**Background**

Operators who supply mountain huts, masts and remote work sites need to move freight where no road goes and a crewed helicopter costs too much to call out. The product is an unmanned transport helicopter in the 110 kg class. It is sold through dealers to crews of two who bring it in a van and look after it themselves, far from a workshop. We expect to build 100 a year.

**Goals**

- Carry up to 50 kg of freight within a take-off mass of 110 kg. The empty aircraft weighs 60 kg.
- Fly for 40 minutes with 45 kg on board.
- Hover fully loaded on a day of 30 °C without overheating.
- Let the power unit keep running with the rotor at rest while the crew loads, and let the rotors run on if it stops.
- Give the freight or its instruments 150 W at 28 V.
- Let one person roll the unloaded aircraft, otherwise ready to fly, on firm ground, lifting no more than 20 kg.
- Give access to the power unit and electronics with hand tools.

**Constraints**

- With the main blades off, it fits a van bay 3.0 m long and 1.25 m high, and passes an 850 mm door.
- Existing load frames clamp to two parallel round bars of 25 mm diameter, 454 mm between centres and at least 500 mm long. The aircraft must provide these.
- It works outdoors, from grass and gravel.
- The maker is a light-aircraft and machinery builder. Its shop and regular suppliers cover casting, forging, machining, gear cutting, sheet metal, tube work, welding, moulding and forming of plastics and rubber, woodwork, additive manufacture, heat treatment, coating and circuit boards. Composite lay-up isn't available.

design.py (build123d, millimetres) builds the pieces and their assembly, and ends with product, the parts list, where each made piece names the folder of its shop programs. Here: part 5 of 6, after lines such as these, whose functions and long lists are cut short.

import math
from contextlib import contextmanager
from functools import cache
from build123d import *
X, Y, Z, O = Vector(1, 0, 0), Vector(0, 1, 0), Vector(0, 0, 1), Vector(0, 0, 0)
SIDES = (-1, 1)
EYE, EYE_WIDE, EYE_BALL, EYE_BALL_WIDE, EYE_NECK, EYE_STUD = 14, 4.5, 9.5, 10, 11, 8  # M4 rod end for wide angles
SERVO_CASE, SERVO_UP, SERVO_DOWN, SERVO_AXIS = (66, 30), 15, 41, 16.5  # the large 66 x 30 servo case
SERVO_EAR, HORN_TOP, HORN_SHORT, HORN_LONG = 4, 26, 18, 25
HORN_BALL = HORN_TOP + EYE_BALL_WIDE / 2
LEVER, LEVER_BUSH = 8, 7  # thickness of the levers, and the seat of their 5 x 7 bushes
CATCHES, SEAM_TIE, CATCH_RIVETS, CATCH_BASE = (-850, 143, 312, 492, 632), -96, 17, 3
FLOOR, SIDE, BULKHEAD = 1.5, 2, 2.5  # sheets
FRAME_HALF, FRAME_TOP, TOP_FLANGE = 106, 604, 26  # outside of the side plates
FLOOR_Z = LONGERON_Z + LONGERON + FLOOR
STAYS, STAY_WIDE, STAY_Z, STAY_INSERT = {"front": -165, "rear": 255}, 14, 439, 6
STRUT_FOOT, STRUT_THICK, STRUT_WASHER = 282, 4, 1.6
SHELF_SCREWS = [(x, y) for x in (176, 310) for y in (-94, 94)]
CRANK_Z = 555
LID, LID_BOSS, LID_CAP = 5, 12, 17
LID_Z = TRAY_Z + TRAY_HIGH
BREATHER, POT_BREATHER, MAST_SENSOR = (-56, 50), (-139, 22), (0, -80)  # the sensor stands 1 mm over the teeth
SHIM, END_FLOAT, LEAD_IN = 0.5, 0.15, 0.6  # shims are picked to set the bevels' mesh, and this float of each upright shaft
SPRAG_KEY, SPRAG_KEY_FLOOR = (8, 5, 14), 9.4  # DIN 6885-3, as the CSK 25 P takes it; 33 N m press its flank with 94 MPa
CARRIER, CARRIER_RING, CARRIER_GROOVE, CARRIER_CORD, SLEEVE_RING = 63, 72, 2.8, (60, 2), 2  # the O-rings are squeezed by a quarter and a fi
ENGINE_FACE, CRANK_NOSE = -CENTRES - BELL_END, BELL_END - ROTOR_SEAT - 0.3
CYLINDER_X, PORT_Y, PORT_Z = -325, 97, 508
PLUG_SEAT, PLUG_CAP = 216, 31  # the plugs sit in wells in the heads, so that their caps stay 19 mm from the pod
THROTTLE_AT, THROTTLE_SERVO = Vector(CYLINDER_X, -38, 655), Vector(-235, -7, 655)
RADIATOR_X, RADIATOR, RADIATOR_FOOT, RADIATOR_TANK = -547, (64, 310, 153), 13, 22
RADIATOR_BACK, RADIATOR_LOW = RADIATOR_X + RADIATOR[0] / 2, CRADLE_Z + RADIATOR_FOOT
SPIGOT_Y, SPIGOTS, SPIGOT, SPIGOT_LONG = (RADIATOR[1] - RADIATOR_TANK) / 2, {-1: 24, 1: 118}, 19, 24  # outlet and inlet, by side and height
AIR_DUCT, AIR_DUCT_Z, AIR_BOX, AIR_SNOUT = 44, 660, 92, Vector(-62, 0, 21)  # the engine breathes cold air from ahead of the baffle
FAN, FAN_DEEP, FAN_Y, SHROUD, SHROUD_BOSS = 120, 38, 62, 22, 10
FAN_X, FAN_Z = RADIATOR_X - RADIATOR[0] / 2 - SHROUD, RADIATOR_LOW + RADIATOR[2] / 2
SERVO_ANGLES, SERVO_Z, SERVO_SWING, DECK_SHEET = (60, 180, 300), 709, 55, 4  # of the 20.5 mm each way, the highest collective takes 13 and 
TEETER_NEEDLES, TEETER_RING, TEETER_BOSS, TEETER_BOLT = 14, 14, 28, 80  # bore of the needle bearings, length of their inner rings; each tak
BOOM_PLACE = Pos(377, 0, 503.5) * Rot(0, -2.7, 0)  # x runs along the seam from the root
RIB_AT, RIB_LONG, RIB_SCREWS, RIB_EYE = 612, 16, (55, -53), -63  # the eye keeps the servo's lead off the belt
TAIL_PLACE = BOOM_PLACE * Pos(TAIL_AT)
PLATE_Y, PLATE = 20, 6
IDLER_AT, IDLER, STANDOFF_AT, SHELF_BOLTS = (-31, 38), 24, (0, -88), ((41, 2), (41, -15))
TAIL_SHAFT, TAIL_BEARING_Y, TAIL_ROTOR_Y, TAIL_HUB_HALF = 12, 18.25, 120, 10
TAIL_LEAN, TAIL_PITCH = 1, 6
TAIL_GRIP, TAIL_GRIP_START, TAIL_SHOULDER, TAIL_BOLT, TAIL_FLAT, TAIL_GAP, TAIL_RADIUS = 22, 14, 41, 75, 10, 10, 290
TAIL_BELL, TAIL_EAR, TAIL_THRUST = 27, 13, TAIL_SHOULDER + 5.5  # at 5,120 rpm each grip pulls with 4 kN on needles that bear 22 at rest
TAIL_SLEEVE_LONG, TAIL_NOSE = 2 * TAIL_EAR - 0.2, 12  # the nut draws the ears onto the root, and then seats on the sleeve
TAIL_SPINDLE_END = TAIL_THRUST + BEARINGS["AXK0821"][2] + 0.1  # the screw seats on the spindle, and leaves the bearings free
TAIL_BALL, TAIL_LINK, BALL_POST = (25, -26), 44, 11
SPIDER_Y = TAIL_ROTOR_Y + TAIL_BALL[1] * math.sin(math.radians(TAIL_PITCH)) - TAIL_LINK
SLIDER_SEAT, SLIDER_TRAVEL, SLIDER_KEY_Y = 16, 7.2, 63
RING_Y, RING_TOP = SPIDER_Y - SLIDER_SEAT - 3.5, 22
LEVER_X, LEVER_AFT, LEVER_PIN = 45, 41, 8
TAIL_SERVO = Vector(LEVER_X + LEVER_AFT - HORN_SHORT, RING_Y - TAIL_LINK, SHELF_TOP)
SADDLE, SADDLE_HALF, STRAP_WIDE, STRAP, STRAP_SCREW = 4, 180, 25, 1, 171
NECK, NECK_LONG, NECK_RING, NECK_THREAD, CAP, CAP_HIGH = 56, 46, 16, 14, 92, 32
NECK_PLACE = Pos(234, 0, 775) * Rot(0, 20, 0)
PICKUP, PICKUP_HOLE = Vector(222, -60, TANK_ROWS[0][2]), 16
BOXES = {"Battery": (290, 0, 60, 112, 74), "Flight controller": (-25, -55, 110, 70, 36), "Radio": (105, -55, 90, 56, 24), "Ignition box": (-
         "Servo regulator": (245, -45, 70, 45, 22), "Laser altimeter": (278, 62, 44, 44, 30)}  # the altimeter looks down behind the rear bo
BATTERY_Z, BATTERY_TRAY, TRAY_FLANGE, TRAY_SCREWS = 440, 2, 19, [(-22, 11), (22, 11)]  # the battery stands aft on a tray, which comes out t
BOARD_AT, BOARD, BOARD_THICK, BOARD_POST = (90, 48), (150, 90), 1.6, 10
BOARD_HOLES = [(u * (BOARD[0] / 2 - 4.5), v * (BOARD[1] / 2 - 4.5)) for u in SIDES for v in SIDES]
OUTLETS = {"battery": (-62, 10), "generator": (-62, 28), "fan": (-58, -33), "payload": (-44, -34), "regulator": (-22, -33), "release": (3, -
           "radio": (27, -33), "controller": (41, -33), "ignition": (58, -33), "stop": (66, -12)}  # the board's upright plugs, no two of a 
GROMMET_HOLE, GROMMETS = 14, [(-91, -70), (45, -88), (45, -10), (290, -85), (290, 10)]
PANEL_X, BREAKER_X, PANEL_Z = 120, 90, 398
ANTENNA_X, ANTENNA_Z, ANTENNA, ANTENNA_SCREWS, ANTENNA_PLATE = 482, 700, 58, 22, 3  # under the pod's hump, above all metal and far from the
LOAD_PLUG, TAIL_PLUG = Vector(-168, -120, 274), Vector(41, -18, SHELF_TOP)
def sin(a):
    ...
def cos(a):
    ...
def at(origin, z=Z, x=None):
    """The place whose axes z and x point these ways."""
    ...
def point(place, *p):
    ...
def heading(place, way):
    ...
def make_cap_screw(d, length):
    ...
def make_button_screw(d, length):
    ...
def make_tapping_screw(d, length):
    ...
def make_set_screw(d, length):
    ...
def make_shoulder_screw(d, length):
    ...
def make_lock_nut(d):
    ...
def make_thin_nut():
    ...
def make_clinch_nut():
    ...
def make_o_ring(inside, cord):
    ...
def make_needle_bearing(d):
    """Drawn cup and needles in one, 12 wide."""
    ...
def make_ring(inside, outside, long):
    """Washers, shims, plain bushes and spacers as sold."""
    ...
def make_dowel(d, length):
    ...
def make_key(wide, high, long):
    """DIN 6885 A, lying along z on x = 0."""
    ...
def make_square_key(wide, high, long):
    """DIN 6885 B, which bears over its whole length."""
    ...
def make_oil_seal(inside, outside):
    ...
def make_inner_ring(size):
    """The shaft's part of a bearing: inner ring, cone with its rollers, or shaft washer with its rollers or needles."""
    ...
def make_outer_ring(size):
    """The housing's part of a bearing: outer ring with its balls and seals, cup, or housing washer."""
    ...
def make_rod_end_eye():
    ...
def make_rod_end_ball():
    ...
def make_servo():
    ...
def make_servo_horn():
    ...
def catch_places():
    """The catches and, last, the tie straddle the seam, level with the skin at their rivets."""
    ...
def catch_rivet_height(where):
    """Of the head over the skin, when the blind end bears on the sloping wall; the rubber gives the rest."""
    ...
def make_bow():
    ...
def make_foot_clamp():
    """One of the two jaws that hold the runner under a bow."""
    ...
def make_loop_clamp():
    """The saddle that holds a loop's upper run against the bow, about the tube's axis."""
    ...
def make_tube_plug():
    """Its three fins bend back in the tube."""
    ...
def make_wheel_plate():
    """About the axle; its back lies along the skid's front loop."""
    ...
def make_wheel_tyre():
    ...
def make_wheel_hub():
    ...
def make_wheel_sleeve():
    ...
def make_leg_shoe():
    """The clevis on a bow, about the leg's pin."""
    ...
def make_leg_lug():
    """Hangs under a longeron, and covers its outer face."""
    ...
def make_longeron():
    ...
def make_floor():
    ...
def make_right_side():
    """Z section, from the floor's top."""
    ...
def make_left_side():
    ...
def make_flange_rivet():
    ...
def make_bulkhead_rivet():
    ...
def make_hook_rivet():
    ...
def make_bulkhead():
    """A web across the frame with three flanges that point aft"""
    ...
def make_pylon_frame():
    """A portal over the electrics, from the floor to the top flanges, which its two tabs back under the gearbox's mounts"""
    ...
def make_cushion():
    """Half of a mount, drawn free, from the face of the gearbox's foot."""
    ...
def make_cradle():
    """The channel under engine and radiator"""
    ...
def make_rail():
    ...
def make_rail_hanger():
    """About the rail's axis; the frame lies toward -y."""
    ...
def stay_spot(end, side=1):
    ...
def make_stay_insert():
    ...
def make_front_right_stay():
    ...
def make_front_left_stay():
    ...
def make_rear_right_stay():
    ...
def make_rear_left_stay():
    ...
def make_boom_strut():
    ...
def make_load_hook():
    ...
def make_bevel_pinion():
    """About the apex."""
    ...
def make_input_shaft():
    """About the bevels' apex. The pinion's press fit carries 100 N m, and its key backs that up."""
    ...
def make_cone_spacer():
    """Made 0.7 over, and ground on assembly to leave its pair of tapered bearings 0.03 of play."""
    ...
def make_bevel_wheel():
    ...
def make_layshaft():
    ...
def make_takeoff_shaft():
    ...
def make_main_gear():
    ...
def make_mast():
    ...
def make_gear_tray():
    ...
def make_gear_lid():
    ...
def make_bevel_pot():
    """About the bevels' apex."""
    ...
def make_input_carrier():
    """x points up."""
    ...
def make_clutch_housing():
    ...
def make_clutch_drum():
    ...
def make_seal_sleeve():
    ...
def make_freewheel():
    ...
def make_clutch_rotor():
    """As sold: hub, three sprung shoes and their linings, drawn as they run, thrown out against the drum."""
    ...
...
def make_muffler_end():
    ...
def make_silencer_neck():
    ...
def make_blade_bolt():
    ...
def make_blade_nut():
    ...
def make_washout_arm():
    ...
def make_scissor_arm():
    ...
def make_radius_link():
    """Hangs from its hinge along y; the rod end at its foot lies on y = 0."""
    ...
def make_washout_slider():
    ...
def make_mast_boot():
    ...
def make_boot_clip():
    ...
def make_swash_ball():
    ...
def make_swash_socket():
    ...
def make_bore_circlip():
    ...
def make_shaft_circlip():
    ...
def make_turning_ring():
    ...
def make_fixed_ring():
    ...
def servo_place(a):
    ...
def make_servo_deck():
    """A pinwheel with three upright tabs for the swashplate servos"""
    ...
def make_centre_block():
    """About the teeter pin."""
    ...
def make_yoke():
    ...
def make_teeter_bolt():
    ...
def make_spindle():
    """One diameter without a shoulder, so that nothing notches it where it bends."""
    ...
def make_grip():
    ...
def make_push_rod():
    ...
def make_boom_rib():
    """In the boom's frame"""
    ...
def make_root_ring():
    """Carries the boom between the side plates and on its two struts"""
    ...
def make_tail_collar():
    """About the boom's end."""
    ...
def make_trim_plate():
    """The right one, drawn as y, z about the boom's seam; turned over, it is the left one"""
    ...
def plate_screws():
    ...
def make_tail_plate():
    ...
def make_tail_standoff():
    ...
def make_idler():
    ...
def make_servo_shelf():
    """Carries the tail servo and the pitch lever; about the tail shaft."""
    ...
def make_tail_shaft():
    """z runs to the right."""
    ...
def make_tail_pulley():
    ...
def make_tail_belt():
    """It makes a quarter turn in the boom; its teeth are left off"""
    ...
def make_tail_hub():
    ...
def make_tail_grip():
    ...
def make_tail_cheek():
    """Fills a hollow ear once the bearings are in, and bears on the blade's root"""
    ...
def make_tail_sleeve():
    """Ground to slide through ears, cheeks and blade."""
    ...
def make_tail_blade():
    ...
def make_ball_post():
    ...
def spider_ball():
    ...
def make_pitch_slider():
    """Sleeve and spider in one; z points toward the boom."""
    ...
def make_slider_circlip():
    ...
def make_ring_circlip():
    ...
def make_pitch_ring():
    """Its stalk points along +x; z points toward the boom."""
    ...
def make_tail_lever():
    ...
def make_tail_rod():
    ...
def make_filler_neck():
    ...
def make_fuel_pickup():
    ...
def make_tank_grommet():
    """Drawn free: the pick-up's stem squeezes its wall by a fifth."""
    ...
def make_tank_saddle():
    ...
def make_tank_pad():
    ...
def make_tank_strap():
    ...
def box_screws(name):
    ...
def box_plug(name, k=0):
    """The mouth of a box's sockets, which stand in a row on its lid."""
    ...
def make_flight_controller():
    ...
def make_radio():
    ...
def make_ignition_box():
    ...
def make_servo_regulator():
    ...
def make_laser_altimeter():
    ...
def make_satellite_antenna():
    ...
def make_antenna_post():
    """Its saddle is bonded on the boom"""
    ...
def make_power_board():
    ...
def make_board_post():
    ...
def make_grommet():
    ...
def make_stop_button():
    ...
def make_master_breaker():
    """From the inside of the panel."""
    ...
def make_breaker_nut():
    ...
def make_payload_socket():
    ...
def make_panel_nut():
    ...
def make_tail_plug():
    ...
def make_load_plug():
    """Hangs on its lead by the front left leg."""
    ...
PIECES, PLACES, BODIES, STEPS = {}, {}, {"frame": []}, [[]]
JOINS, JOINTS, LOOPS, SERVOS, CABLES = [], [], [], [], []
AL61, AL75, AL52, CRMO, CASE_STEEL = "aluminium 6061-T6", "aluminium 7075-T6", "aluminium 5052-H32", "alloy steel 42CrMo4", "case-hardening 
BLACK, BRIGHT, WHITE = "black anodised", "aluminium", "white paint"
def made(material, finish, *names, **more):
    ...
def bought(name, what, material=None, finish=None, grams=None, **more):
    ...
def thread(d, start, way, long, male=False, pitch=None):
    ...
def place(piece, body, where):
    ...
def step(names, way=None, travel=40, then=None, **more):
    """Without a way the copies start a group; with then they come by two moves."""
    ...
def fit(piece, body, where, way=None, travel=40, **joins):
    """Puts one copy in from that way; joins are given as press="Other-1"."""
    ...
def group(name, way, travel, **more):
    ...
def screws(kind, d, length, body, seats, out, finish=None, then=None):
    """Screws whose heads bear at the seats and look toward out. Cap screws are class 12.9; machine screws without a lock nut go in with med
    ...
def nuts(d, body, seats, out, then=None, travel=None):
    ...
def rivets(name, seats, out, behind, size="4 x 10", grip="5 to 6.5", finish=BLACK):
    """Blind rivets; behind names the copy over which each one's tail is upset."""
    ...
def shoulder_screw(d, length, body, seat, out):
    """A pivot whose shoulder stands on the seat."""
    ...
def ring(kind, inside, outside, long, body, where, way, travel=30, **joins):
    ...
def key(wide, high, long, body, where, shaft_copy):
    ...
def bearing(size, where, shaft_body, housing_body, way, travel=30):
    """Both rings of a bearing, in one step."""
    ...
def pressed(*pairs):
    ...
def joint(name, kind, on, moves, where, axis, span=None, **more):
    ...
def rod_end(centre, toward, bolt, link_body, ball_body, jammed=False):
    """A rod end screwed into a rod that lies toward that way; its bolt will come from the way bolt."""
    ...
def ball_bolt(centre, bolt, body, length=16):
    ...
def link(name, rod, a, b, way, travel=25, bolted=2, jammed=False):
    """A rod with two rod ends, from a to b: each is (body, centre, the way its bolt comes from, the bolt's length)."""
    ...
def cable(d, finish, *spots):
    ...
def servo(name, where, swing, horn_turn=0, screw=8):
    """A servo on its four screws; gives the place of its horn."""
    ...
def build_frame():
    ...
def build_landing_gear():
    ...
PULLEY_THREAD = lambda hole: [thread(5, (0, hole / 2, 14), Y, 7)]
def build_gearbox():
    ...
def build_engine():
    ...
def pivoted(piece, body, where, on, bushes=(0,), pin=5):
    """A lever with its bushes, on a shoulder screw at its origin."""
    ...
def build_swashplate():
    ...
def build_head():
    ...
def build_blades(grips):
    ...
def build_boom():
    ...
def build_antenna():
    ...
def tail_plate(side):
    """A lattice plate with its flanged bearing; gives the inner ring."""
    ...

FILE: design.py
def build_tail():
    spot, aft, up = lambda *p: point(TAIL_PLACE, *p), heading(TAIL_PLACE, X), heading(TAIL_PLACE, Z)
    rotor = TAIL_PLACE * at(Y * TAIL_ROTOR_Y, -Y, Z) * Rot(0, 0, TAIL_LEAN)
    axle = at(TAIL_PLACE.position, Y, heading(rotor, X))
    plate_bolts = lambda side, spots: screws("Button", 5, 12, "frame", [spot(u, side * (PLATE_Y + PLATE), v) for u, v in spots], Y * side, "black")
    with group("tail shaft", aft, 60):
        right = tail_plate(1)
        spindle = fit("Tail shaft", "tail rotor", axle, Y, 60, press=right)
        ring("Shim", 12, 16, 1, "tail rotor", axle * Pos(0, 0, TAIL_BEARING_Y - 1), -Y, 50)
        key(4, 4, 18, "tail rotor", axle * Pos(3.5, 0, 0), spindle)
        fit(bought("Tail pulley", "timing pulley HTD 5M, 30 teeth, 15 mm belt, bore 12, keyway", "aluminium 6061", BRIGHT, 85, threads=PULLEY_THREAD(TAIL_SHAFT)), "tail rotor", axle, -Y, 50)
        screws("Set", 5, 6, "tail rotor", [point(axle, 0, TAIL_SHAFT / 2 + 6, 14)], heading(axle, Y))
        ring("Shim", 12, 16, 1, "tail rotor", axle * Pos(0, 0, -TAIL_BEARING_Y), -Y, 15)
    step([place(bought("Tail belt", "endless timing belt HTD 5M, 15 wide, 3480 long, 696 teeth, made to length, glass cord", "rubber", "black rubber", 190), "frame", Pos())], in_place="threaded")
    plate_bolts(1, plate_screws())  # the belt goes over the flanges while the plate is still loose
    fit("Tail standoff", "frame", TAIL_PLACE * at((STANDOFF_AT[0], 0, STANDOFF_AT[1]), Y), -up, 30)
    shelf = fit("Servo shelf", "frame", TAIL_PLACE, aft, 40)
    fit(bought("Tail plug", "sealed plug and socket, 3 poles, keyed, 15 A, on a bonded base", "nylon", "white plastic"), "frame", TAIL_PLACE * Pos(TAIL_PLUG), up, 20, glue=shelf)
    plate_bolts(1, [*SHELF_BOLTS, STANDOFF_AT])
    with group("left tail plate", -Y, 15):
        pressed((tail_plate(-1), spindle))
    plate_bolts(-1, [*plate_screws(), *SHELF_BOLTS, STANDOFF_AT])
    ring("Washer", 5.3, 15, 2, "tail rotor", axle * Pos(0, 0, -TAIL_BEARING_Y - 10), -Y, 10)
    screws("Button", 5, 10, "tail rotor", [spot(0, -TAIL_BEARING_Y - 10, 0)], -Y)
    idler = TAIL_PLACE * at((IDLER_AT[0], 0, IDLER_AT[1]), Y)
    with group("idler", up, 30):
        roller = fit("Idler", "idler", idler)
        ring("Shim", 8, 10, 12, "frame", idler * Pos(0, 0, -6), Y, 20)
        for z, s in ((-11, -1), (6, 1)):
            pressed((bearing("688", idler * Pos(0, 0, z), "frame", "idler", Y * s, 10)[1], roller))
    for z in (-PLATE_Y, 11):
        ring("Shim", 8, 10, PLATE_Y - 11, "frame", idler * Pos(0, 0, z), up, 25)
    shoulder_screw(8, 2 * (PLATE_Y + PLATE), "frame", point(idler, 0, 0, PLATE_Y + PLATE), -Y)
    nuts(6, "frame", [point(idler, 0, 0, PLATE_Y + PLATE)], Y)
    joint("tail rotor", "hinge", "frame", "tail rotor", TAIL_PLACE.position, Y)
    joint("idler", "hinge", "frame", "idler", idler.position, Y)

    spider, ring_at, ring_ball = rotor * Pos(0, 0, TAIL_ROTOR_Y - SPIDER_Y), TAIL_PLACE * at(Y * RING_Y, -Y, Z), spot(0, RING_Y, RING_TOP + EYE_BALL_WIDE / 2)
    key(4, 4, 36, "tail rotor", axle * Pos(3.5, 0, SLIDER_KEY_Y), spindle)
    with group("pitch slider", Y, 90):
        slider = fit("Pitch slider", "pitch slider", spider)
        collar = fit("Pitch ring", "pitch ring", ring_at, -Y, 15)
        inner, outer = bearing("6804", ring_at * Pos(0, 0, -3.5), "pitch slider", "pitch ring", -Y, 15)
        fit(bought("Ring circlip", "bore snap ring without lugs, BR 32, 1.2 thick", "spring steel", "blackened steel", flexible=True), "pitch ring", ring_at * Pos(0, 0, 3.5), -Y, 8)
        fit(bought("Slider circlip", "shaft circlip DIN 471 20 x 1.2", "spring steel", "blackened steel", flexible=True), "pitch slider", ring_at * Pos(0, 0, 3.5), -Y, 8)
    pressed((inner, slider), (outer, collar))
    joint("tail pitch", "slide", "tail rotor", "pitch slider", spider.position, -Y, [-SLIDER_TRAVEL, SLIDER_TRAVEL])
    joint("pitch ring", "hinge", "pitch slider", "pitch ring", ring_at.position, Y)
    lever_at = TAIL_PLACE * Pos(LEVER_X, RING_Y, RING_TOP + 1)
    pivoted("Tail lever", "tail lever", lever_at, "frame", pin=LEVER_PIN)
    rod_end(ring_ball, ring_ball + aft, up, "tail lever", "pitch ring")
    ball_bolt(ring_ball, up, "pitch ring", 14)
    LOOPS.append({"between": ["tail lever", "pitch ring"], "at": ring_ball, "axis": up, "type": "ball"})
    horn = servo("tail servo", TAIL_PLACE * at(TAIL_SERVO, Z, Y), 21)
    fit("Ball post", "tail lever", lever_at * Pos(LEVER_AFT, 0, LEVER), up, 15)
    link("tail link", "Tail rod", ("tail servo horn", point(horn, 0, -HORN_SHORT, HORN_BALL), up, 14), ("tail lever", point(lever_at, LEVER_AFT, 0, LEVER + BALL_POST + 5), up, 30), up)

    grips = [rotor * Rot(0, 0, a) * Rot(-TAIL_PITCH, 0, 0) for a in (0, 180)]
    with group("tail head", Y, 30):
        fit("Tail hub", "tail rotor", rotor)
        for k, grip in enumerate(grips):
            body, out, along = f"tail grip {k + 1}", heading(grip, X), lambda r: grip * at(X * r, X)
            inner = bearing("688", along(TAIL_GRIP_START), "tail rotor", body, out, 45)
            ring("Shim", 8, 10, TAIL_SHOULDER - TAIL_GRIP_START - 5, "tail rotor", along(TAIL_GRIP_START + 5), out, 40)
            barrel = fit("Tail grip", body, grip, out, 45)
            outer = bearing("688", along(TAIL_SHOULDER), "tail rotor", body, out, 50)
            bearing("AXK0821", along(TAIL_THRUST), "tail rotor", body, out, 50)
            ring("Washer", 5.3, 15, 2, "tail rotor", along(TAIL_SPINDLE_END), out, 40)
            screws("Cap", 5, 12, "tail rotor", [point(grip, TAIL_SPINDLE_END + 2, 0, 0)], out)
            pressed((inner[1], barrel), (outer[1], barrel))  # their inner rings slide, so that the needles take all the pull
            joint(f"tail blade pitch {k + 1}", "hinge", "tail rotor", body, point(grip, TAIL_SHOULDER, 0, 0), -out)
    screws("Cap", 4, 25, "tail rotor", [point(rotor, 0, TAIL_HUB_HALF, 0)], heading(rotor, Y), "black")
    nuts(4, "tail rotor", [point(rotor, 0, -TAIL_HUB_HALF, 0)], heading(rotor, -Y))
    for k, (a, grip) in enumerate(zip((0, 180), grips)):
        body, lead, arm = f"tail grip {k + 1}", heading(grip, -Y), spider * Rot(0, 0, a)
        fit("Ball post", body, grip * at((TAIL_BALL[0], -TAIL_FLAT, 0), -Y), lead, 15)
        link(f"tail pitch link {k + 1}", "Tail rod", ("pitch slider", point(arm, *spider_ball(), 0), heading(arm, -Y), 16), (body, point(grip, *TAIL_BALL, 0), lead, 25), lead)
        root, face = grip * Pos(TAIL_BOLT, 0, 0), heading(grip, Z)
        for a in (0, 180):
            fit("Tail cheek", body, root * Rot(a, 0, 0), heading(grip, X), 25)
        fit("Tail blade", body, root, heading(grip, X), 30)
        fit("Tail sleeve", body, root * Pos(0, 0, -TAIL_SLEEVE_LONG / 2), -face, 30)
        for s in SIDES:
            ring("Washer", 6.4, 14, 1.5, body, root * at(Z * s * TAIL_EAR, Z * s), face * s, 10)
        screws("Cap", 6, 40, body, [point(root, 0, 0, -TAIL_EAR - 1.5)], -face, "black")
        nuts(6, body, [point(root, 0, 0, TAIL_EAR + 1.5)], face)


made("HDPE", "#ecebe0 plastic", "Tank")
made(AL52, BRIGHT, "Tank saddle", "Tank strap")
made(AL52, BLACK, "Battery tray")
made("foam", "black rubber", "Tank pad")
made("FR4", "green", "Power board")
made("PC-ABS", WHITE, "Left pod shell", "Right pod shell")
UNITS = {"Battery": ("LiFePO4 battery 8S 28 V 2.5 Ah, 70 A, with protection board, 2.5 A charge limiter and thermistor", "dark grey plastic", 780),
         "Flight controller": ("helicopter autopilot 12 V 8 W with collective and cyclic limits, damped IMU, barometer and a 50 A servo rail", BLACK, 320),
         "Radio": ("data radio 28 V 10 W, 20 km", BRIGHT, 150), "Ignition box": ("twin CDI ignition box with Hall input and outputs for fuel valve and starter solenoid, 28 V 15 W", BRIGHT, 300),
         "Servo regulator": ("twin step-down converter 28 V to 7.4 V with two feeds, each side 25 A, 50 A peak", BLACK, 190), "Laser altimeter": ("laser altimeter 5 V 1 W, 100 m", BLACK, 45)}


def build_box(name, z, sheet):
    (what, finish, grams), (x, y, *_) = UNITS[name], BOXES[name]
    fit(bought(name, what, "aluminium", finish, grams, threads=[thread(4, p, Z, 7) for p in box_screws(name)]), "frame", Pos(x, y, z), Z, 120)
    screws("Button", 4, 6, "frame", [(x + u, y + v, z - sheet) for u, v in box_screws(name)], -Z, "black")


def build_battery():
    x, lift = BOXES["Battery"][0], Vector(-26, 0, 30)
    spots = lambda y: [(x + u, y, BATTERY_Z + v) for u, v in TRAY_SCREWS]
    with group("battery", lift.normalized(), lift.length, then=Y * 260):
        tray = fit("Battery tray", "frame", Pos(x, 0, BATTERY_Z))
        for s in SIDES:
            for spot in spots(s * (FRAME_HALF - SIDE - BATTERY_TRAY)):
                fit(bought("Clinch nut", "CLINCH M4"), "frame", at(spot, Y * -s), Y * -s, 8, press=tray)
        build_box("Battery", BATTERY_Z, BATTERY_TRAY)
    for s in SIDES:
        screws("Button", 4, 8, "frame", spots(s * FRAME_HALF), Y * s, "black")


def build_floor():
    under = FLOOR_Z - FLOOR
    floor = fit("Floor", "frame", Pos(0, 0, under))
    for x, y in GROMMETS:
        fit(bought("Grommet", "cable grommet 9 x 14 x 1.5", "rubber", "black rubber", flexible=True), "frame", Pos(x, y, under), Z, 8, snap=floor)
    for name in list(UNITS)[1:]:
        build_box(name, FLOOR_Z, FLOOR)
    posts = [Vector(BOARD_AT[0] + u, BOARD_AT[1] + v, FLOOR_Z) for u, v in BOARD_HOLES]
    step([place(bought("Board post", "hexagon spacer M3 x 10, both ends tapped", "brass", "brass", threads=[thread(3, O, Z, BOARD_POST)]), "frame", Pos(p)) for p in posts], Z, 15)
    screws("Button", 3, 6, "frame", [p - Z * FLOOR for p in posts], -Z)
    fit("Power board", "frame", Pos(*BOARD_AT, FLOOR_Z + BOARD_POST), Z, 60)
    screws("Button", 3, 6, "frame", [p + Z * (BOARD_POST + BOARD_THICK) for p in posts], Z)


def build_panel():
    for s, name, what, finish in ((-1, "Stop button", "latching stop button 16 mm, break contact, 28 V 3 A, IP65", "dark grey plastic"), (1, "Payload socket", "circular socket 16 mm, 2 poles, keyed, 28 V 10 A, IP65", "blackened steel")):
        fit(bought(name, what, "plastic", finish, 18, threads=[thread(16, O, -Z, 12, True, 1)]), "frame", at((PANEL_X, s * FRAME_HALF, PANEL_Z), Y * s), Y * s, 30)
        fit(bought("Panel nut", "panel nut M16 x 1", "brass", "nickel", threads=[thread(16, O, Z, 3, pitch=1)]), "frame", at((PANEL_X, s * (FRAME_HALF - SIDE), PANEL_Z), Y * -s), Y * -s, 28)
    breaker = at((BREAKER_X, SIDE - FRAME_HALF, PANEL_Z), -Y, X)
    switch = bought("Master breaker", "push-pull circuit breaker and master switch, two poles, 28 V 25 A, M12 bush", "plastic", "black plastic", 55, threads=[thread(12, O, Z, 10, True, 1)])
    step([place(switch, "frame", breaker)], Y, 50, Z * 260)
    fit(bought("Breaker nut", "panel nut M12 x 1", "brass", "blackened steel", threads=[thread(12, O, Z, 2.5, pitch=1)]), "frame", breaker * Pos(0, 0, SIDE), -Y, 22)
    fit(bought("Load plug", "plug for the load release, 2 poles, keyed, 28 V 5 A", "plastic", "black plastic", 20), "load plug", Pos(LOAD_PLUG), -Z, 20)
    joint("load plug", "ball", "frame", "load plug", LOAD_PLUG, Z, slack=True)  # it only hangs on its lead


def build_tank():
    stations, seat = [x for x, _ in SHELF_SCREWS[::2]], FRAME_TOP + SADDLE
    for x in stations:
        fit("Tank pad", "frame", Pos(x, 0, seat), Z, 10, glue=fit("Tank saddle", "frame", Pos(x, 0, FRAME_TOP), Z, 20))
    screws("Button", 4, 12, "frame", [(x, y, seat) for x, y in SHELF_SCREWS], Z, "black")
    nuts(4, "frame", [(x, y, FRAME_TOP - SIDE) for x, y in SHELF_SCREWS], -Z)
    neck = bought("Filler neck", "spin-weld filler neck, 56 mm thread", "HDPE", "#ecebe0 plastic", threads=[thread(NECK, Z * NECK_RING, -Z, NECK_THREAD, True, 4)])
    with group("tank", Z, 150):
        tank = fit("Tank", "frame", Pos())
        fit(neck, "frame", NECK_PLACE * Pos(0, 0, NECK_LONG), heading(NECK_PLACE, Z), 20, weld=tank)
    for x in stations:
        fit("Tank strap", "frame", Pos(x, 0, seat), Z, 150)
        screws("Button", 4, 6, "frame", [(x, s * STRAP_SCREW, seat + STRAP) for s in SIDES], Z, "black")
    grommet = fit(bought("Tank grommet", "fuel tank grommet for a 16 mm hole, 3 mm wall", "rubber NBR", "black rubber", flexible=True), "frame", Pos(PICKUP), Z, 10, snap=tank)
    fit(bought("Fuel pickup", "fuel pick-up with filter and level sender, barbed 12 mm stem", "nylon", "black plastic", 40), "frame", Pos(PICKUP), Z, 150, press=grommet)


def build_pod():
    shells = []
    for s, shell in zip(SIDES, ("Left pod shell", "Right pod shell")):
        shells.append(fit(shell, "frame", Pos(), Y * s, 320))
        for end in STAYS:
            spot, out = stay_spot(end, s)
            screws("Button", 4, 8, "frame", [spot], out, "white")
    catch = [bought(name, "rubber draw latch with keeper, 46 mm", "rubber EPDM", "black rubber") for name in ("Catch", "Catch keeper")]
    tie = [bought(name, "flat rubber draw clip with keeper, 50 mm", "rubber EPDM", "black rubber") for name in ("Seam tie", "Tie keeper")]
    for halves, where in zip([catch] * len(CATCHES) + [tie], catch_places()):  # with these unhooked and two screws out, a shell comes off
        step([place(half, "frame", where) for half in halves], heading(where, Z), 20)
        rivets("Catch rivet", [point(where, 0, s * CATCH_RIVETS, catch_rivet_height(where)) for s in SIDES], heading(where, Z), shells, "3.2 x 10", "5 to 7")
    cap = bought("Tank cap", "vented fuel cap, 56 mm thread, with seal", "polyethylene", "black plastic", 60, threads=[thread(NECK, O, -Z, NECK_THREAD, pitch=4)])
    fit(cap, "frame", NECK_PLACE * Pos(0, 0, NECK_LONG + NECK_RING), heading(NECK_PLACE, Z), 25)

def lay_cables():
    """The ties that bundle the leads every 150 mm aren't drawn"""
    lead = lambda d, *spots: cable(d, "black rubber", *spots)
    rise = lambda spot, high=22: [spot, spot + Z * high]
    outlet = lambda name: rise(Vector(BOARD_AT[0] + OUTLETS[name][0], BOARD_AT[1] + OUTLETS[name][1], FLOOR_Z + BOARD_POST + BOARD_THICK + 13), 30)
    plug = lambda name, k=0: rise(box_plug(name, k), 16)
    pilot = lambda k: plug("Flight controller", k)
    drop = lambda k: [Vector(*GROMMETS[k], FLOOR_Z + z) for z in (18, 0, -14)]
    breaker = lambda u, v: [Vector(BREAKER_X + u, SIDE - FRAME_HALF + run, PANEL_Z + v) for run in (30, 42)]
    lead(6, box_plug("Battery", -1), box_plug("Battery", -1) + Vector(-4, 0, 14), (250, -20, 536), (200, -18, 486), (130, -18, 444), (104, -32, 414), *breaker(-5, -7)[::-1])
    lead(6, *breaker(5, -7), (88, -30, 410), (48, 36, 424), *outlet("battery")[::-1])
    lead(5, *breaker(5, 7), (92, -30, 424), (56, 58, 428), *outlet("generator")[::-1])
    lead(6, box_plug("Battery", 1), box_plug("Battery", 1) + Vector(-4, 0, 14), (250, 22, 536), (190, 30, 490), (60, 32, 470), (-50, 32, 468), (-140, 36, 470), (-184, 52, 482), (-205, 74, 510), (-235, 82, 585), (-285, 60, 624), (-325, 57, 624))
    lead(5, (-440, 0, 499), (-436, 0, 474), (-405, 0, 456), (-360, 0, 454), (-230, 2, 454), (-140, 4, 455), (-100, 8, 454), (20, -8, 448), (70, -34, 424), *breaker(-5, 7)[::-1])
    fan = lambda s: Vector(FAN_X - FAN_DEEP / 2, s * 30, FAN_Z - FAN / 2)
    lead(3, fan(1), fan(1) + Vector(0, -12, -14), fan(-1) + Vector(0, 12, -14), fan(-1))  # the fans lie in parallel
    lead(4, fan(-1), fan(-1) + Vector(8, 2, -14), (RADIATOR_X - 44, -23, 448), (RADIATOR_X - 20, -20, 448), (-515, -20, 448), (-480, -20, 450), (-260, -20, 451), (-230, -22, 451), (-195, -42, 454), (-130, -42, 455), (-95, -40, 452), (10, 2, 420), *outlet("fan")[::-1])
    lead(3, (ANTENNA_X, -ANTENNA / 2, ANTENNA_Z + 5), (ANTENNA_X - 2, -46, 696), (472, -72, 630), (455, -104, 590), (420, -115, 562), (380, -115, 552), (335, -114, 538), (295, -100, 520), (240, -62, 474), (190, -50, 454), (120, -46, 450), (0, -44, 436), (-50, -52, 416), *pilot(-2)[::-1])
    lead(5, *outlet("payload"), (70, 30, 412), (116, 56, 402), (PANEL_X, 72, PANEL_Z), (PANEL_X, FRAME_HALF - 20, PANEL_Z))
    lead(4, *outlet("stop"), (148, 10, 410), (124, -45, 402), (PANEL_X, -65, PANEL_Z), (PANEL_X, 26 - FRAME_HALF, PANEL_Z))
    lead(5, *outlet("release"), (50, -2, 412), (-55, -22, 414), (-90, -62, 392), *drop(0), (-112, -90, 299), (-152, -114, 293), LOAD_PLUG)
    CABLES[-1]["through"][-1][0] = "load plug"
    lead(6, *outlet("regulator"), (100, -6, 412), (180, -40, 402), (212, -45, 398), *plug("Servo regulator", -1)[::-1])
    lead(4, *outlet("controller"), (105, 0, 412), (20, -42, 418), *pilot(1)[::-1])
    lead(4, *outlet("ignition"), (120, 30, 416), (20, 52, 412), *plug("Ignition box", 2)[::-1])
    lead(3, *plug("Ignition box", 1), (-28, 30, 412), (-42, -30, 416), *pilot(-1)[::-1])
    lead(4, *outlet("radio"), (95, 0, 402), (52, -10, 385), *drop(2), (45, -48, 292), *drop(1)[::-1], (52, -82, 385), (74, -62, 398), *plug("Radio", -1)[::-1])
    lead(4, *plug("Radio"), (70, -50, 412), (10, -55, 416), *pilot(1)[::-1])
    lead(6, *plug("Servo regulator", 1), (235, -56, 404), (180, -60, 404), (120, -35, 420), (40, -50, 420), *pilot(2)[::-1])
    lead(5, *pilot(2), (45, -66, 424), (140, -72, 416), (185, -70, 398), (268, -84, 385), *drop(3), (282, -72, 245), (276, -38, 208), (282, -2, 245), *drop(4)[::-1], (288, 22, 392), (282, 44, 404), *plug("Laser altimeter")[::-1])
    for y in (0, 22):  # the radio's whisker aerials
        cable(1.5, "white plastic", *plug("Radio", 1), (180, -28, 392), (300, y - 20, 360), (345, y - 24, 318), (372 + y / 4, y - 28, 262))
    for s, k, first in ((1, -2, (-92, 78, 444)), (-1, -1, (-76, -16, 484))):
        lead(6, *plug("Ignition box", k), first, (-135, s * 86, 492), (-195, s * 94, 520), (-232, s * 135, 562), (-280, s * 200, 614), (-318, s * 240, 608), (CYLINDER_X, s * (PLUG_SEAT + PLUG_CAP), CRANK_Z + 30))
    riser = lambda x, y: [(x, y, 500), (x, y, 640)]
    for a, between in zip(SERVO_ANGLES, ([(-45, 30, 450), *riser(-100, 96), (-50, 102, 668)], [(-70, -80, 445), *riser(-106, -96)], [(60, -56, 450), *riser(105, -73)])):
        lead(3, *pilot(0), *between, *(point(servo_place(a), SERVO_AXIS + run, 0, -34) for run in (14, 0)))
    lead(3, *pilot(0), (-68, -84, 440), *riser(-100, -97), (-40, -96, 690), (-8, -82, 694), (*MAST_SENSOR, LID_Z + LID + 22))
    lead(3, *pilot(-1), (-78, -80, 445), *riser(-112, -95), (-148, -40, 668), (-165, 20, 658), THROTTLE_SERVO + Vector(49.5, 34, 0))
    fork = Vector(-246, -84, 520)  # of the engine's loom
    lead(5, *plug("Ignition box"), (-50, 20, 440), (-85, -50, 462), (-200, -66, 490), fork)
    lead(3, fork, (-268, -76, 536), (-274, -62, 548))  # crank sensor
    lead(3, fork, (-256, -112, 528), (-268, -150, 540), (CYLINDER_X + 46, -160, 545))  # coolant sensor
    lead(3, fork, (-244, -92, 580), (-262, -62, 622), (-290, -28, 640), (CYLINDER_X + 22, -12, 640))  # fuel valve
    lead(3, fork, (-236, -50, 488), (-236, 50, 488), (-240, 90, 560), (-290, 92, 612), (-325, 70, 620))  # starter solenoid
    lead(3, PICKUP + Z * 16, PICKUP + Vector(-10, 0, 24), (156, -52, 758), (128, -56, 720), (118, -64, 640), (114, -66, 500), (66, -52, 446), *pilot(0)[::-1])  # fuel level
    boom, tail = lambda s, z: point(BOOM_PLACE, s, 0, z), lambda *p: point(TAIL_PLACE, *p)
    lead(4, *pilot(2), (50, -25, 426), (140, -24, 408), (190, -24, 398), (300, -10, 425), boom(0, -70), boom(RIB_AT, RIB_EYE), boom(1260, -34), tail(-44, 0, -44), tail(0, -6, -45), tail(13, -23, -42),
         tail(18, -36, -15), tail(20, -32, 16), tail(TAIL_PLUG + Vector(-6, 0, 10)))
    lead(3, *(tail(TAIL_PLUG + Z * z) for z in (30, 40)), tail(56, -42, 60), tail(67, -56, 42), tail(68, -50, 28), tail(TAIL_SERVO + Vector(0, -49.5, 10)))


def lay_hoses():
    cable(6, "yellow rubber", PICKUP + Vector(-22, 0, 11), (160, -72, 752), (70, -120, 735), (-90, -112, 725), (-235, 5, 702), (-278, 12, 670), (CYLINDER_X + 22, 12, 660))  # fuel
    cable(7, "yellow rubber", (CYLINDER_X, 38, 643), (-316, 52, 660), (-255, 72, 650), (-195, 128, 560), (-182, 142, 420), (-176, 150, 339), (-79, 134, 100))  # overflow
    (outlet, inlet), pump = (Vector(RADIATOR_BACK + SPIGOT_LONG, s * SPIGOT_Y, RADIATOR_LOW + z) for s, z in SPIGOTS.items()), ENGINE_FACE - 224
    cable(16, "black rubber", outlet, outlet + X * 18, (-452, -134, 505), (-460, -110, 541), (pump, -72, 554), (pump, -45, CRANK_Z))  # coolant
    for s in SIDES:
        cable(16, "black rubber", (pump, 0, CRANK_Z + 50), (pump + 4, s * 20, 636), (-455, s * 95, 630), (-405, s * 150, 585), (CYLINDER_X - 46, s * 156, 578))
    tee = inlet + X * 22
    cable(16, "black rubber", (CYLINDER_X - 46, 172, 538), (-408, 168, 545), (-444, 150, 568), tee, inlet)
    cable(16, "black rubber", (CYLINDER_X - 46, -172, 538), (-430, -160, 545), (-482, -95, 592), (-501, -30, 602), (-501, 50, 602), (-486, 105, 590), tee)
    snout = Vector(CYLINDER_X, 0, CRANK_Z + 135) + AIR_SNOUT
    cable(AIR_DUCT, "black rubber", snout, snout + Vector(-20, 0, -3), (-485, 0, AIR_DUCT_Z + 6), (RADIATOR_BACK, 0, AIR_DUCT_Z), (RADIATOR_BACK - 10, 0, AIR_DUCT_Z))  # cold air


def build():
    build_floor()
    build_frame()
    build_landing_gear()
    build_panel()
    build_gearbox()
    build_engine()
    build_boom()
    build_antenna()
    build_tail()
    build_swashplate()
    build_tank()
    grips = build_head()
    build_battery()
    build_pod()
    build_blades(grips)
    lay_cables()
    lay_hoses()


def flown(seconds, turns, collective=0, pitch=0, roll=0, yaw=0, throttle=0, seesaw=0):
    swash = {f"swash servo {k + 1}": round(collective + pitch * cos(a) + roll * sin(a), 1) for k, a in enumerate(SERVO_ANGLES)}
    return {"move": {"main rotor": 360 * turns, **swash, "tail servo": yaw, "throttle servo": throttle, "teeter": 0, "seesaw": seesaw}, "seconds": seconds, "steady": True}


if __name__ == "__main__":
    build()
    assembly = Compound(children=[
        *[where * make_floor() for where in PLACES["Floor"]],  # Floor
        *[where * make_clinch_nut() for where in PLACES["Clinch nut"]],  # Clinch nut
        *[where * make_button_screw(4, 6) for where in PLACES["Button screw M4x6 black"]],  # Button screw M4x6 black
        *[where * make_button_screw(3, 6) for where in PLACES["Button screw M3x6"]],  # Button screw M3x6
        *[where * make_set_screw(5, 4) for where in PLACES["Set screw M5x4"]],  # Set screw M5x4
        *[where * make_tapping_screw(3.5, 9.5) for where in PLACES["Tapping screw 3.5x9.5 black"]],  # Tapping screw 3.5x9.5 black
        *[where * make_cap_screw(5, 10) for where in PLACES["Cap screw M5x10"]],  # Cap screw M5x10
        *[where * make_cap_screw(6, 30) for where in PLACES["Cap screw M6x30 black"]],  # Cap screw M6x30 black
        *[where * make_button_screw(5, 12) for where in PLACES["Button screw M5x12 black"]],  # Button screw M5x12 black
        *[where * make_lock_nut(5) for where in PLACES["Lock nut M5"]],  # Lock nut M5
        *[where * make_cap_screw(8, 20) for where in PLACES["Cap screw M8x20"]],  # Cap screw M8x20
        *[where * make_cap_screw(8, 40) for where in PLACES["Cap screw M8x40"]],  # Cap screw M8x40
        *[where * make_lock_nut(8) for where in PLACES["Lock nut M8"]],  # Lock nut M8
        *[where * make_cap_screw(5, 25) for where in PLACES["Cap screw M5x25 black"]],  # Cap screw M5x25 black
        *[where * make_cap_screw(5, 16) for where in PLACES["Cap screw M5x16 black"]],  # Cap screw M5x16 black
        *[where * make_shoulder_screw(8, 60) for where in PLACES["Shoulder screw 8x60"]],  # Shoulder screw 8x60
        *[where * make_lock_nut(6) for where in PLACES["Lock nut M6"]],  # Lock nut M6
        *[where * make_panel_nut() for where in PLACES["Panel nut"]],  # Panel nut
        *[where * make_breaker_nut() for where in PLACES["Breaker nut"]],  # Breaker nut
        *[where * make_cap_screw(6, 20) for where in PLACES["Cap screw M6x20"]],  # Cap screw M6x20
        *[where * make_button_screw(8, 16) for where in PLACES["Button screw M8x16"]],  # Button screw M8x16
        *[where * make_cap_screw(6, 16) for where in PLACES["Cap screw M6x16"]],  # Cap screw M6x16
        *[where * make_cap_screw(4, 12) for where in PLACES["Cap screw M4x12"]],  # Cap screw M4x12
        *[where * make_set_screw(5, 6) for where in PLACES["Set screw M5x6"]],  # Set screw M5x6
        *[where * make_cap_screw(6, 40) for where in PLACES["Cap screw M6x40"]],  # Cap screw M6x40
        *[where * make_cap_screw(5, 12) for where in PLACES["Cap screw M5x12"]],  # Cap screw M5x12
        *[where * make_cap_screw(4, 8) for where in PLACES["Cap screw M4x8"]],  # Cap screw M4x8
        *[where * make_cap_screw(4, 14) for where in PLACES["Cap screw M4x14"]],  # Cap screw M4x14
        *[where * make_cap_screw(4, 16) for where in PLACES["Cap screw M4x16"]],  # Cap screw M4x16
        *[where * make_cap_screw(6, 8) for where in PLACES["Cap screw M6x8"]],  # Cap screw M6x8
        *[where * make_cap_screw(6, 10) for where in PLACES["Cap screw M6x10"]],  # Cap screw M6x10
        *[where * make_tapping_screw(3.5, 13) for where in PLACES["Tapping screw 3.5x13 black"]],  # Tapping screw 3.5x13 black
        *[where * make_button_screw(5, 10) for where in PLACES["Button screw M5x10"]],  # Button screw M5x10
        *[where * make_shoulder_screw(8, 52) for where in PLACES["Shoulder screw 8x52"]],  # Shoulder screw 8x52
        *[where * make_shoulder_screw(8, 8) for where in PLACES["Shoulder screw 8x8"]],  # Shoulder screw 8x8
        *[where * make_cap_screw(4, 30) for where in PLACES["Cap screw M4x30"]],  # Cap screw M4x30
        *[where * make_cap_screw(4, 25) for where in PLACES["Cap screw M4x25 black"]],  # Cap screw M4x25 black
        *[where * make_lock_nut(4) for where in PLACES["Lock nut M4"]],  # Lock nut M4
        *[where * make_cap_screw(4, 25) for where in PLACES["Cap screw M4x25"]],  # Cap screw M4x25
        *[where * make_cap_screw(5, 20) for where in PLACES["Cap screw M5x20"]],  # Cap screw M5x20
        *[where * make_shoulder_screw(5, 8) for where in PLACES["Shoulder screw 5x8"]],  # Shoulder screw 5x8
        *[where * make_button_screw(4, 12) for where in PLACES["Button screw M4x12 black"]],  # Button screw M4x12 black
        *[where * make_shoulder_screw(8, 40) for where in PLACES["Shoulder screw 8x40"]],  # Shoulder screw 8x40
        *[where * make_cap_screw(10, 20) for where in PLACES["Cap screw M10x20"]],  # Cap screw M10x20
        *[where * make_cap_screw(5, 55) for where in PLACES["Cap screw M5x55"]],  # Cap screw M5x55
        *[where * make_shoulder_screw(6, 12) for where in PLACES["Shoulder screw 6x12"]],  # Shoulder screw 6x12
        *[where * make_teeter_bolt() for where in PLACES["Teeter bolt"]],  # Teeter bolt
        *[where * make_lock_nut(10) for where in PLACES["Lock nut M10"]],  # Lock nut M10
        *[where * make_thin_nut() for where in PLACES["Thin nut"]],  # Thin nut
        *[where * make_button_screw(4, 8) for where in PLACES["Button screw M4x8 white"]],  # Button screw M4x8 white
        *[where * make_blade_bolt() for where in PLACES["Blade bolt"]],  # Blade bolt
        *[where * make_blade_nut() for where in PLACES["Blade nut"]],  # Blade nut
        *[where * make_grommet() for where in PLACES["Grommet"]],  # Grommet
        *[where * make_flight_controller() for where in PLACES["Flight controller"]],  # Flight controller
        *[where * make_radio() for where in PLACES["Radio"]],  # Radio
        *[where * make_ignition_box() for where in PLACES["Ignition box"]],  # Ignition box
        *[where * make_servo_regulator() for where in PLACES["Servo regulator"]],  # Servo regulator
        *[where * make_laser_altimeter() for where in PLACES["Laser altimeter"]],  # Laser altimeter
        *[where * make_board_post() for where in PLACES["Board post"]],  # Board post
        *[where * make_power_board() for where in PLACES["Power board"]],  # Power board
        *[where * make_longeron() for where in PLACES["Longeron"]],  # Longeron
        *[where * make_left_side() for where in PLACES["Left side"]],  # Left side
        *[where * make_rail() for where in PLACES["Rail"]],  # Rail
        *[where * make_rail_hanger() for where in PLACES["Rail hanger"]],  # Rail hanger
        *[where * make_front_left_stay() for where in PLACES["Front left stay"]],  # Front left stay
        *[where * make_stay_insert() for where in PLACES["Stay insert"]],  # Stay insert
        *[where * make_rear_left_stay() for where in PLACES["Rear left stay"]],  # Rear left stay
        *[where * make_tube_plug() for where in PLACES["Tube plug"]],  # Tube plug
        *[where * make_flange_rivet() for where in PLACES["Flange rivet"]],  # Flange rivet
        *[where * make_leg_lug() for where in PLACES["Leg lug"]],  # Leg lug
        *[where * make_bulkhead() for where in PLACES["Bulkhead"]],  # Bulkhead
        *[where * make_pylon_frame() for where in PLACES["Pylon frame"]],  # Pylon frame
        *[where * make_bulkhead_rivet() for where in PLACES["Bulkhead rivet"]],  # Bulkhead rivet
        *[where * make_load_hook() for where in PLACES["Load hook"]],  # Load hook
        *[where * make_hook_rivet() for where in PLACES["Hook rivet"]],  # Hook rivet
        *[where * make_right_side() for where in PLACES["Right side"]],  # Right side
        *[where * make_front_right_stay() for where in PLACES["Front right stay"]],  # Front right stay
        *[where * make_rear_right_stay() for where in PLACES["Rear right stay"]],  # Rear right stay
        *[where * make_cradle() for where in PLACES["Cradle"]],  # Cradle
        *[where * make_bow() for where in PLACES["Bow"]],  # Bow
        *[where * make_leg_shoe() for where in PLACES["Leg shoe"]],  # Leg shoe
        *[where * make_wheel_plate() for where in PLACES["Wheel plate"]],  # Wheel plate
        *[where * make_wheel_tyre() for where in PLACES["Wheel tyre"]],  # Wheel tyre
        *[where * make_wheel_hub() for where in PLACES["Wheel hub"]],  # Wheel hub
        *[where * make_wheel_sleeve() for where in PLACES["Wheel sleeve"]],  # Wheel sleeve
        *[where * make_foot_clamp() for where in PLACES["Foot clamp"]],  # Foot clamp
        *[where * make_loop_clamp() for where in PLACES["Loop clamp"]],  # Loop clamp
        *[where * make_stop_button() for where in PLACES["Stop button"]],  # Stop button
        *[where * make_payload_socket() for where in PLACES["Payload socket"]],  # Payload socket
        *[where * make_master_breaker() for where in PLACES["Master breaker"]],  # Master breaker
        *[where * make_load_plug() for where in PLACES["Load plug"]],  # Load plug
        *[where * make_satellite_antenna() for where in PLACES["Satellite antenna"]],  # Satellite antenna
        *[where * make_antenna_post() for where in PLACES["Antenna post"]],  # Antenna post
        *[where * make_button_screw(4, 8) for where in PLACES["Button screw M4x8 black"]],  # Button screw M4x8 black
        *[where * make_bevel_pot() for where in PLACES["Bevel pot"]],  # Bevel pot
        *[where * make_drain_plug() for where in PLACES["Drain plug"]],  # Drain plug
        *[where * make_layshaft() for where in PLACES["Layshaft"]],  # Layshaft
        *[where * make_key(8, 7, 20) for where in PLACES["Key 8x7x20"]],  # Key 8x7x20
        *[where * make_bevel_wheel() for where in PLACES["Bevel wheel"]],  # Bevel wheel
        *[where * make_bevel_pinion() for where in PLACES["Bevel pinion"]],  # Bevel pinion
        *[where * make_inner_ring("6204") for where in PLACES["Bearing 6204 inner ring"]],  # Bearing 6204 inner ring
        *[where * make_outer_ring("6204") for where in PLACES["Bearing 6204 outer ring"]],  # Bearing 6204 outer ring
        *[where * make_input_carrier() for where in PLACES["Input carrier"]],  # Input carrier
        *[where * make_o_ring(*CARRIER_CORD) for where in PLACES["O-ring 60x2"]],  # O-ring 60x2
        *[where * make_inner_ring("32005") for where in PLACES["Bearing 32005 inner ring"]],  # Bearing 32005 inner ring
        *[where * make_outer_ring("32005") for where in PLACES["Bearing 32005 outer ring"]],  # Bearing 32005 outer ring
        *[where * make_input_shaft() for where in PLACES["Input shaft"]],  # Input shaft
        *[where * make_cone_spacer() for where in PLACES["Cone spacer"]],  # Cone spacer
        *[where * make_ring(25, 35, SHIM) for where in PLACES["Shim 25x35x0.5"]],  # Shim 25x35x0.5
        *[where * make_ring(37, 47, SHIM) for where in PLACES["Shim 37x47x0.5"]],  # Shim 37x47x0.5
        *[where * make_ring(45, 55, SHIM) for where in PLACES["Shim 45x55x0.5"]],  # Shim 45x55x0.5
        *[where * make_seal_sleeve() for where in PLACES["Seal sleeve"]],  # Seal sleeve
        *[where * make_o_ring(25, 1.5) for where in PLACES["O-ring 25x1.5"]],  # O-ring 25x1.5
        *[where * make_oil_seal(32, 47) for where in PLACES["Oil seal 32x47"]],  # Oil seal 32x47
        *[where * make_square_key(*SPRAG_KEY) for where in PLACES["Key 8x5x14"]],  # Key 8x5x14
        *[where * make_clutch_housing() for where in PLACES["Clutch housing"]],  # Clutch housing
        *[where * make_clutch_drum() for where in PLACES["Clutch drum"]],  # Clutch drum
        *[where * make_freewheel() for where in PLACES["Freewheel"]],  # Freewheel
        *[where * make_ring(8.4, 30, 2) for where in PLACES["Washer 8.4x30x2"]],  # Washer 8.4x30x2
        *[where * make_gear_tray() for where in PLACES["Gear tray"]],  # Gear tray
        *[where * make_mast() for where in PLACES["Mast"]],  # Mast
        *[where * make_key(8, 7, 32) for where in PLACES["Key 8x7x32"]],  # Key 8x7x32
        *[where * make_main_gear() for where in PLACES["Main gear"]],  # Main gear
        *[where * make_inner_ring("6006") for where in PLACES["Bearing 6006 inner ring"]],  # Bearing 6006 inner ring
        *[where * make_outer_ring("6006") for where in PLACES["Bearing 6006 outer ring"]],  # Bearing 6006 outer ring
        *[where * make_inner_ring("6203") for where in PLACES["Bearing 6203 inner ring"]],  # Bearing 6203 inner ring
        *[where * make_outer_ring("6203") for where in PLACES["Bearing 6203 outer ring"]],  # Bearing 6203 outer ring
        *[where * make_takeoff_shaft() for where in PLACES["Takeoff shaft"]],  # Takeoff shaft
        *[where * make_inner_ring("6202") for where in PLACES["Bearing 6202 inner ring"]],  # Bearing 6202 inner ring
        *[where * make_outer_ring("6202") for where in PLACES["Bearing 6202 outer ring"]],  # Bearing 6202 outer ring
        *[where * make_dowel(4, 12) for where in PLACES["Dowel 4x12"]],  # Dowel 4x12
        *[where * make_gear_lid() for where in PLACES["Gear lid"]],  # Gear lid
        *[where * make_breather() for where in PLACES["Breather"]],  # Breather
        *[where * make_mast_sensor() for where in PLACES["Mast sensor"]],  # Mast sensor
        *[where * make_mast_tower() for where in PLACES["Mast tower"]],  # Mast tower
        *[where * make_oil_seal(30, 42) for where in PLACES["Oil seal 30x42"]],  # Oil seal 30x42
        *[where * make_oil_seal(15, 26) for where in PLACES["Oil seal 15x26"]],  # Oil seal 15x26
        *[where * make_key(5, 5, 18) for where in PLACES["Key 5x5x18"]],  # Key 5x5x18
        *[where * make_takeoff_pulley() for where in PLACES["Takeoff pulley"]],  # Takeoff pulley
        *[where * make_ring(5.3, 22, 2) for where in PLACES["Washer 5.3x22x2"]],  # Washer 5.3x22x2
        *[where * make_engine() for where in PLACES["Engine"]],  # Engine
        *[where * make_crankshaft() for where in PLACES["Crankshaft"]],  # Crankshaft
        *[where * make_generator() for where in PLACES["Generator"]],  # Generator
        *[where * make_water_pump() for where in PLACES["Water pump"]],  # Water pump
        *[where * make_starter() for where in PLACES["Starter"]],  # Starter
        *[where * make_carburettor() for where in PLACES["Carburettor"]],  # Carburettor
        *[where * make_air_filter() for where in PLACES["Air filter"]],  # Air filter
        *[where * make_throttle_lever() for where in PLACES["Throttle lever"]],  # Throttle lever
        *[where * make_spark_plug() for where in PLACES["Spark plug"]],  # Spark plug
        *[where * make_key(6, 6, 14) for where in PLACES["Key 6x6x14"]],  # Key 6x6x14
        *[where * make_clutch_rotor() for where in PLACES["Clutch rotor"]],  # Clutch rotor
        *[where * make_cushion() for where in PLACES["Mount cushion"]],  # Mount cushion
        *[where * make_ring(6.4, 10, 22) for where in PLACES["Spacer 6.4x10x22"]],  # Spacer 6.4x10x22
        *[where * make_ring(6.4, 22, 2) for where in PLACES["Washer 6.4x22x2"]],  # Washer 6.4x22x2
        *[where * make_engine_mount() for where in PLACES["Engine mount"]],  # Engine mount
        *[where * make_throttle_bracket() for where in PLACES["Throttle bracket"]],  # Throttle bracket
        *[where * make_servo() for where in PLACES["Servo"]],  # Servo
        *[where * make_servo_horn() for where in PLACES["Servo horn"]],  # Servo horn
        *[where * make_throttle_rod() for where in PLACES["Throttle rod"]],  # Throttle rod
        *[where * make_rod_end_eye() for where in PLACES["Rod end eye"]],  # Rod end eye
        *[where * make_rod_end_ball() for where in PLACES["Rod end ball"]],  # Rod end ball
        *[where * make_radiator() for where in PLACES["Radiator"]],  # Radiator
        *[where * make_radiator_fan() for where in PLACES["Radiator fan"]],  # Radiator fan
        *[where * make_cap_screw(4, 45) for where in PLACES["Cap screw M4x45 black"]],  # Cap screw M4x45 black
        *[where * make_baffle() for where in PLACES["Baffle"]],  # Baffle
        *[where * make_silencer_drum() for where in PLACES["Silencer drum"]],  # Silencer drum
        *[where * make_silencer_neck() for where in PLACES["Silencer neck"]],  # Silencer neck
        *[where * make_muffler_drum() for where in PLACES["Muffler drum"]],  # Muffler drum
        *[where * make_port_flange() for where in PLACES["Port flange"]],  # Port flange
        *[where * make_exhaust_gusset() for where in PLACES["Exhaust gusset"]],  # Exhaust gusset
        *[where * make_port_gasket() for where in PLACES["Port gasket"]],  # Port gasket
        *[where * make_silencer_end() for where in PLACES["Silencer end"]],  # Silencer end
        *[where * make_muffler_end() for where in PLACES["Muffler end"]],  # Muffler end
        *[where * make_root_ring() for where in PLACES["Root ring"]],  # Root ring
        *[where * make_boom_rib() for where in PLACES["Boom rib"]],  # Boom rib
        *[where * make_tail_collar() for where in PLACES["Tail collar"]],  # Tail collar
        *[where * make_trim_plate() for where in PLACES["Trim plate"]],  # Trim plate
        *[where * make_cap_screw(5, 60) for where in PLACES["Cap screw M5x60 black"]],  # Cap screw M5x60 black
        *[where * make_boom_strut() for where in PLACES["Boom strut"]],  # Boom strut
        *[where * make_ring(6.4, 12, 16) for where in PLACES["Spacer 6.4x12x16"]],  # Spacer 6.4x12x16
        *[where * make_ring(6.4, 18, STRUT_WASHER) for where in PLACES["Washer 6.4x18x1.6"]],  # Washer 6.4x18x1.6
        *[where * make_tail_plate() for where in PLACES["Tail plate"]],  # Tail plate
        *[where * make_inner_ring("F6001") for where in PLACES["Bearing F6001 inner ring"]],  # Bearing F6001 inner ring
        *[where * make_outer_ring("F6001") for where in PLACES["Bearing F6001 outer ring"]],  # Bearing F6001 outer ring
        *[where * make_tail_shaft() for where in PLACES["Tail shaft"]],  # Tail shaft
        *[where * make_ring(12, 16, 1) for where in PLACES["Shim 12x16x1"]],  # Shim 12x16x1
        *[where * make_key(4, 4, 18) for where in PLACES["Key 4x4x18"]],  # Key 4x4x18
        *[where * make_tail_pulley() for where in PLACES["Tail pulley"]],  # Tail pulley
        *[where * make_tail_belt() for where in PLACES["Tail belt"]],  # Tail belt
        *[where * make_tail_standoff() for where in PLACES["Tail standoff"]],  # Tail standoff
        *[where * make_servo_shelf() for where in PLACES["Servo shelf"]],  # Servo shelf
        *[where * make_tail_plug() for where in PLACES["Tail plug"]],  # Tail plug
        *[where * make_ring(5.3, 15, 2) for where in PLACES["Washer 5.3x15x2"]],  # Washer 5.3x15x2
        *[where * make_idler() for where in PLACES["Idler"]],  # Idler
        *[where * make_ring(8, 10, 12) for where in PLACES["Shim 8x10x12"]],  # Shim 8x10x12
        *[where * make_inner_ring("688") for where in PLACES["Bearing 688 inner ring"]],  # Bearing 688 inner ring
        *[where * make_outer_ring("688") for where in PLACES["Bearing 688 outer ring"]],  # Bearing 688 outer ring
        *[where * make_ring(8, 10, 9) for where in PLACES["Shim 8x10x9"]],  # Shim 8x10x9
        *[where * make_key(4, 4, 36) for where in PLACES["Key 4x4x36"]],  # Key 4x4x36
        *[where * make_pitch_slider() for where in PLACES["Pitch slider"]],  # Pitch slider
        *[where * make_pitch_ring() for where in PLACES["Pitch ring"]],  # Pitch ring
        *[where * make_inner_ring("6804") for where in PLACES["Bearing 6804 inner ring"]],  # Bearing 6804 inner ring
        *[where * make_outer_ring("6804") for where in PLACES["Bearing 6804 outer ring"]],  # Bearing 6804 outer ring
        *[where * make_slider_circlip() for where in PLACES["Slider circlip"]],  # Slider circlip
        *[where * make_ring_circlip() for where in PLACES["Ring circlip"]],  # Ring circlip
        *[where * make_tail_lever() for where in PLACES["Tail lever"]],  # Tail lever
        *[where * make_ring(8, 10, 8) for where in PLACES["Bush 8x10x8"]],  # Bush 8x10x8
        *[where * make_ball_post() for where in PLACES["Ball post"]],  # Ball post
        *[where * make_tail_rod() for where in PLACES["Tail rod"]],  # Tail rod
        *[where * make_tail_hub() for where in PLACES["Tail hub"]],  # Tail hub
        *[where * make_ring(8, 10, 22) for where in PLACES["Shim 8x10x22"]],  # Shim 8x10x22
        *[where * make_tail_grip() for where in PLACES["Tail grip"]],  # Tail grip
        *[where * make_cap_screw(6, 35) for where in PLACES["Cap screw M6x35 black"]],  # Cap screw M6x35 black
        *[where * make_inner_ring("AXK0821") for where in PLACES["Bearing AXK0821 inner ring"]],  # Bearing AXK0821 inner ring
        *[where * make_outer_ring("AXK0821") for where in PLACES["Bearing AXK0821 outer ring"]],  # Bearing AXK0821 outer ring
        *[where * make_tail_blade() for where in PLACES["Tail blade"]],  # Tail blade
        *[where * make_tail_sleeve() for where in PLACES["Tail sleeve"]],  # Tail sleeve
        *[where * make_tail_cheek() for where in PLACES["Tail cheek"]],  # Tail cheek
        *[where * make_ring(6.4, 14, 1.5) for where in PLACES["Washer 6.4x14x1.5"]],  # Washer 6.4x14x1.5
        *[where * make_cap_screw(6, 40) for where in PLACES["Cap screw M6x40 black"]],  # Cap screw M6x40 black
        *[where * make_servo_deck() for where in PLACES["Servo deck"]],  # Servo deck
        *[where * make_fixed_ring() for where in PLACES["Fixed ring"]],  # Fixed ring
        *[where * make_inner_ring("6810") for where in PLACES["Bearing 6810 inner ring"]],  # Bearing 6810 inner ring
        *[where * make_outer_ring("6810") for where in PLACES["Bearing 6810 outer ring"]],  # Bearing 6810 outer ring
        *[where * make_bore_circlip() for where in PLACES["Bore circlip"]],  # Bore circlip
        *[where * make_turning_ring() for where in PLACES["Turning ring"]],  # Turning ring
        *[where * make_shaft_circlip() for where in PLACES["Shaft circlip"]],  # Shaft circlip
        *[where * make_swash_ball() for where in PLACES["Swash ball"]],  # Swash ball
        *[where * make_swash_socket() for where in PLACES["Swash socket"]],  # Swash socket
        *[where * make_scissor_arm() for where in PLACES["Scissor arm"]],  # Scissor arm
        *[where * make_ring(5, 7, 8) for where in PLACES["Bush 5x7x8"]],  # Bush 5x7x8
        *[where * make_radius_link() for where in PLACES["Radius link"]],  # Radius link
        *[where * make_push_rod() for where in PLACES["Push rod"]],  # Push rod
        *[where * make_key(6, 6, 45) for where in PLACES["Key 6x6x45"]],  # Key 6x6x45
        *[where * make_washout_slider() for where in PLACES["Washout slider"]],  # Washout slider
        *[where * make_mast_boot() for where in PLACES["Mast boot"]],  # Mast boot
        *[where * make_boot_clip() for where in PLACES["Boot clip"]],  # Boot clip
        *[where * make_washout_arm() for where in PLACES["Washout arm"]],  # Washout arm
        *[where * make_tank_saddle() for where in PLACES["Tank saddle"]],  # Tank saddle
        *[where * make_tank_pad() for where in PLACES["Tank pad"]],  # Tank pad
        *[where * make_filler_neck() for where in PLACES["Filler neck"]],  # Filler neck
        *[where * make_tank_strap() for where in PLACES["Tank strap"]],  # Tank strap
        *[where * make_tank_grommet() for where in PLACES["Tank grommet"]],  # Tank grommet
        *[where * make_fuel_pickup() for where in PLACES["Fuel pickup"]],  # Fuel pickup
        *[where * make_centre_block() for where in PLACES["Centre block"]],  # Centre block
        *[where * make_yoke() for where in PLACES["Yoke"]],  # Yoke
        *[where * make_needle_bearing(TEETER_NEEDLES) for where in PLACES["Needle bearing 14"]],  # Needle bearing 14
        *[where * make_ring(10, TEETER_NEEDLES, TEETER_RING) for where in PLACES["Inner ring 10x14x14"]],  # Inner ring 10x14x14
        *[where * make_ring(14.1, 24, 1) for where in PLACES["Thrust washer 14.1x24x1"]],  # Thrust washer 14.1x24x1
        *[where * make_spindle() for where in PLACES["Spindle"]],  # Spindle
        *[where * make_ring(20.1, 30, 1) for where in PLACES["Thrust washer 20.1x30x1"]],  # Thrust washer 20.1x30x1
        *[where * make_grip() for where in PLACES["Grip"]],  # Grip
        *[where * make_needle_bearing(20) for where in PLACES["Needle bearing 20"]],  # Needle bearing 20
        *[where * make_ring(20, 28, 1.9) for where in PLACES["Shim 20x28x1.9"]],  # Shim 20x28x1.9
        *[where * make_inner_ring("81104") for where in PLACES["Bearing 81104 inner ring"]],  # Bearing 81104 inner ring

        *[where * make_outer_ring("81104") for where in PLACES["Bearing 81104 outer ring"]],  # Bearing 81104 outer ring
        *[where * make_ring(10.5, 30, 5) for where in PLACES["Washer 10.5x30x5"]],  # Washer 10.5x30x5
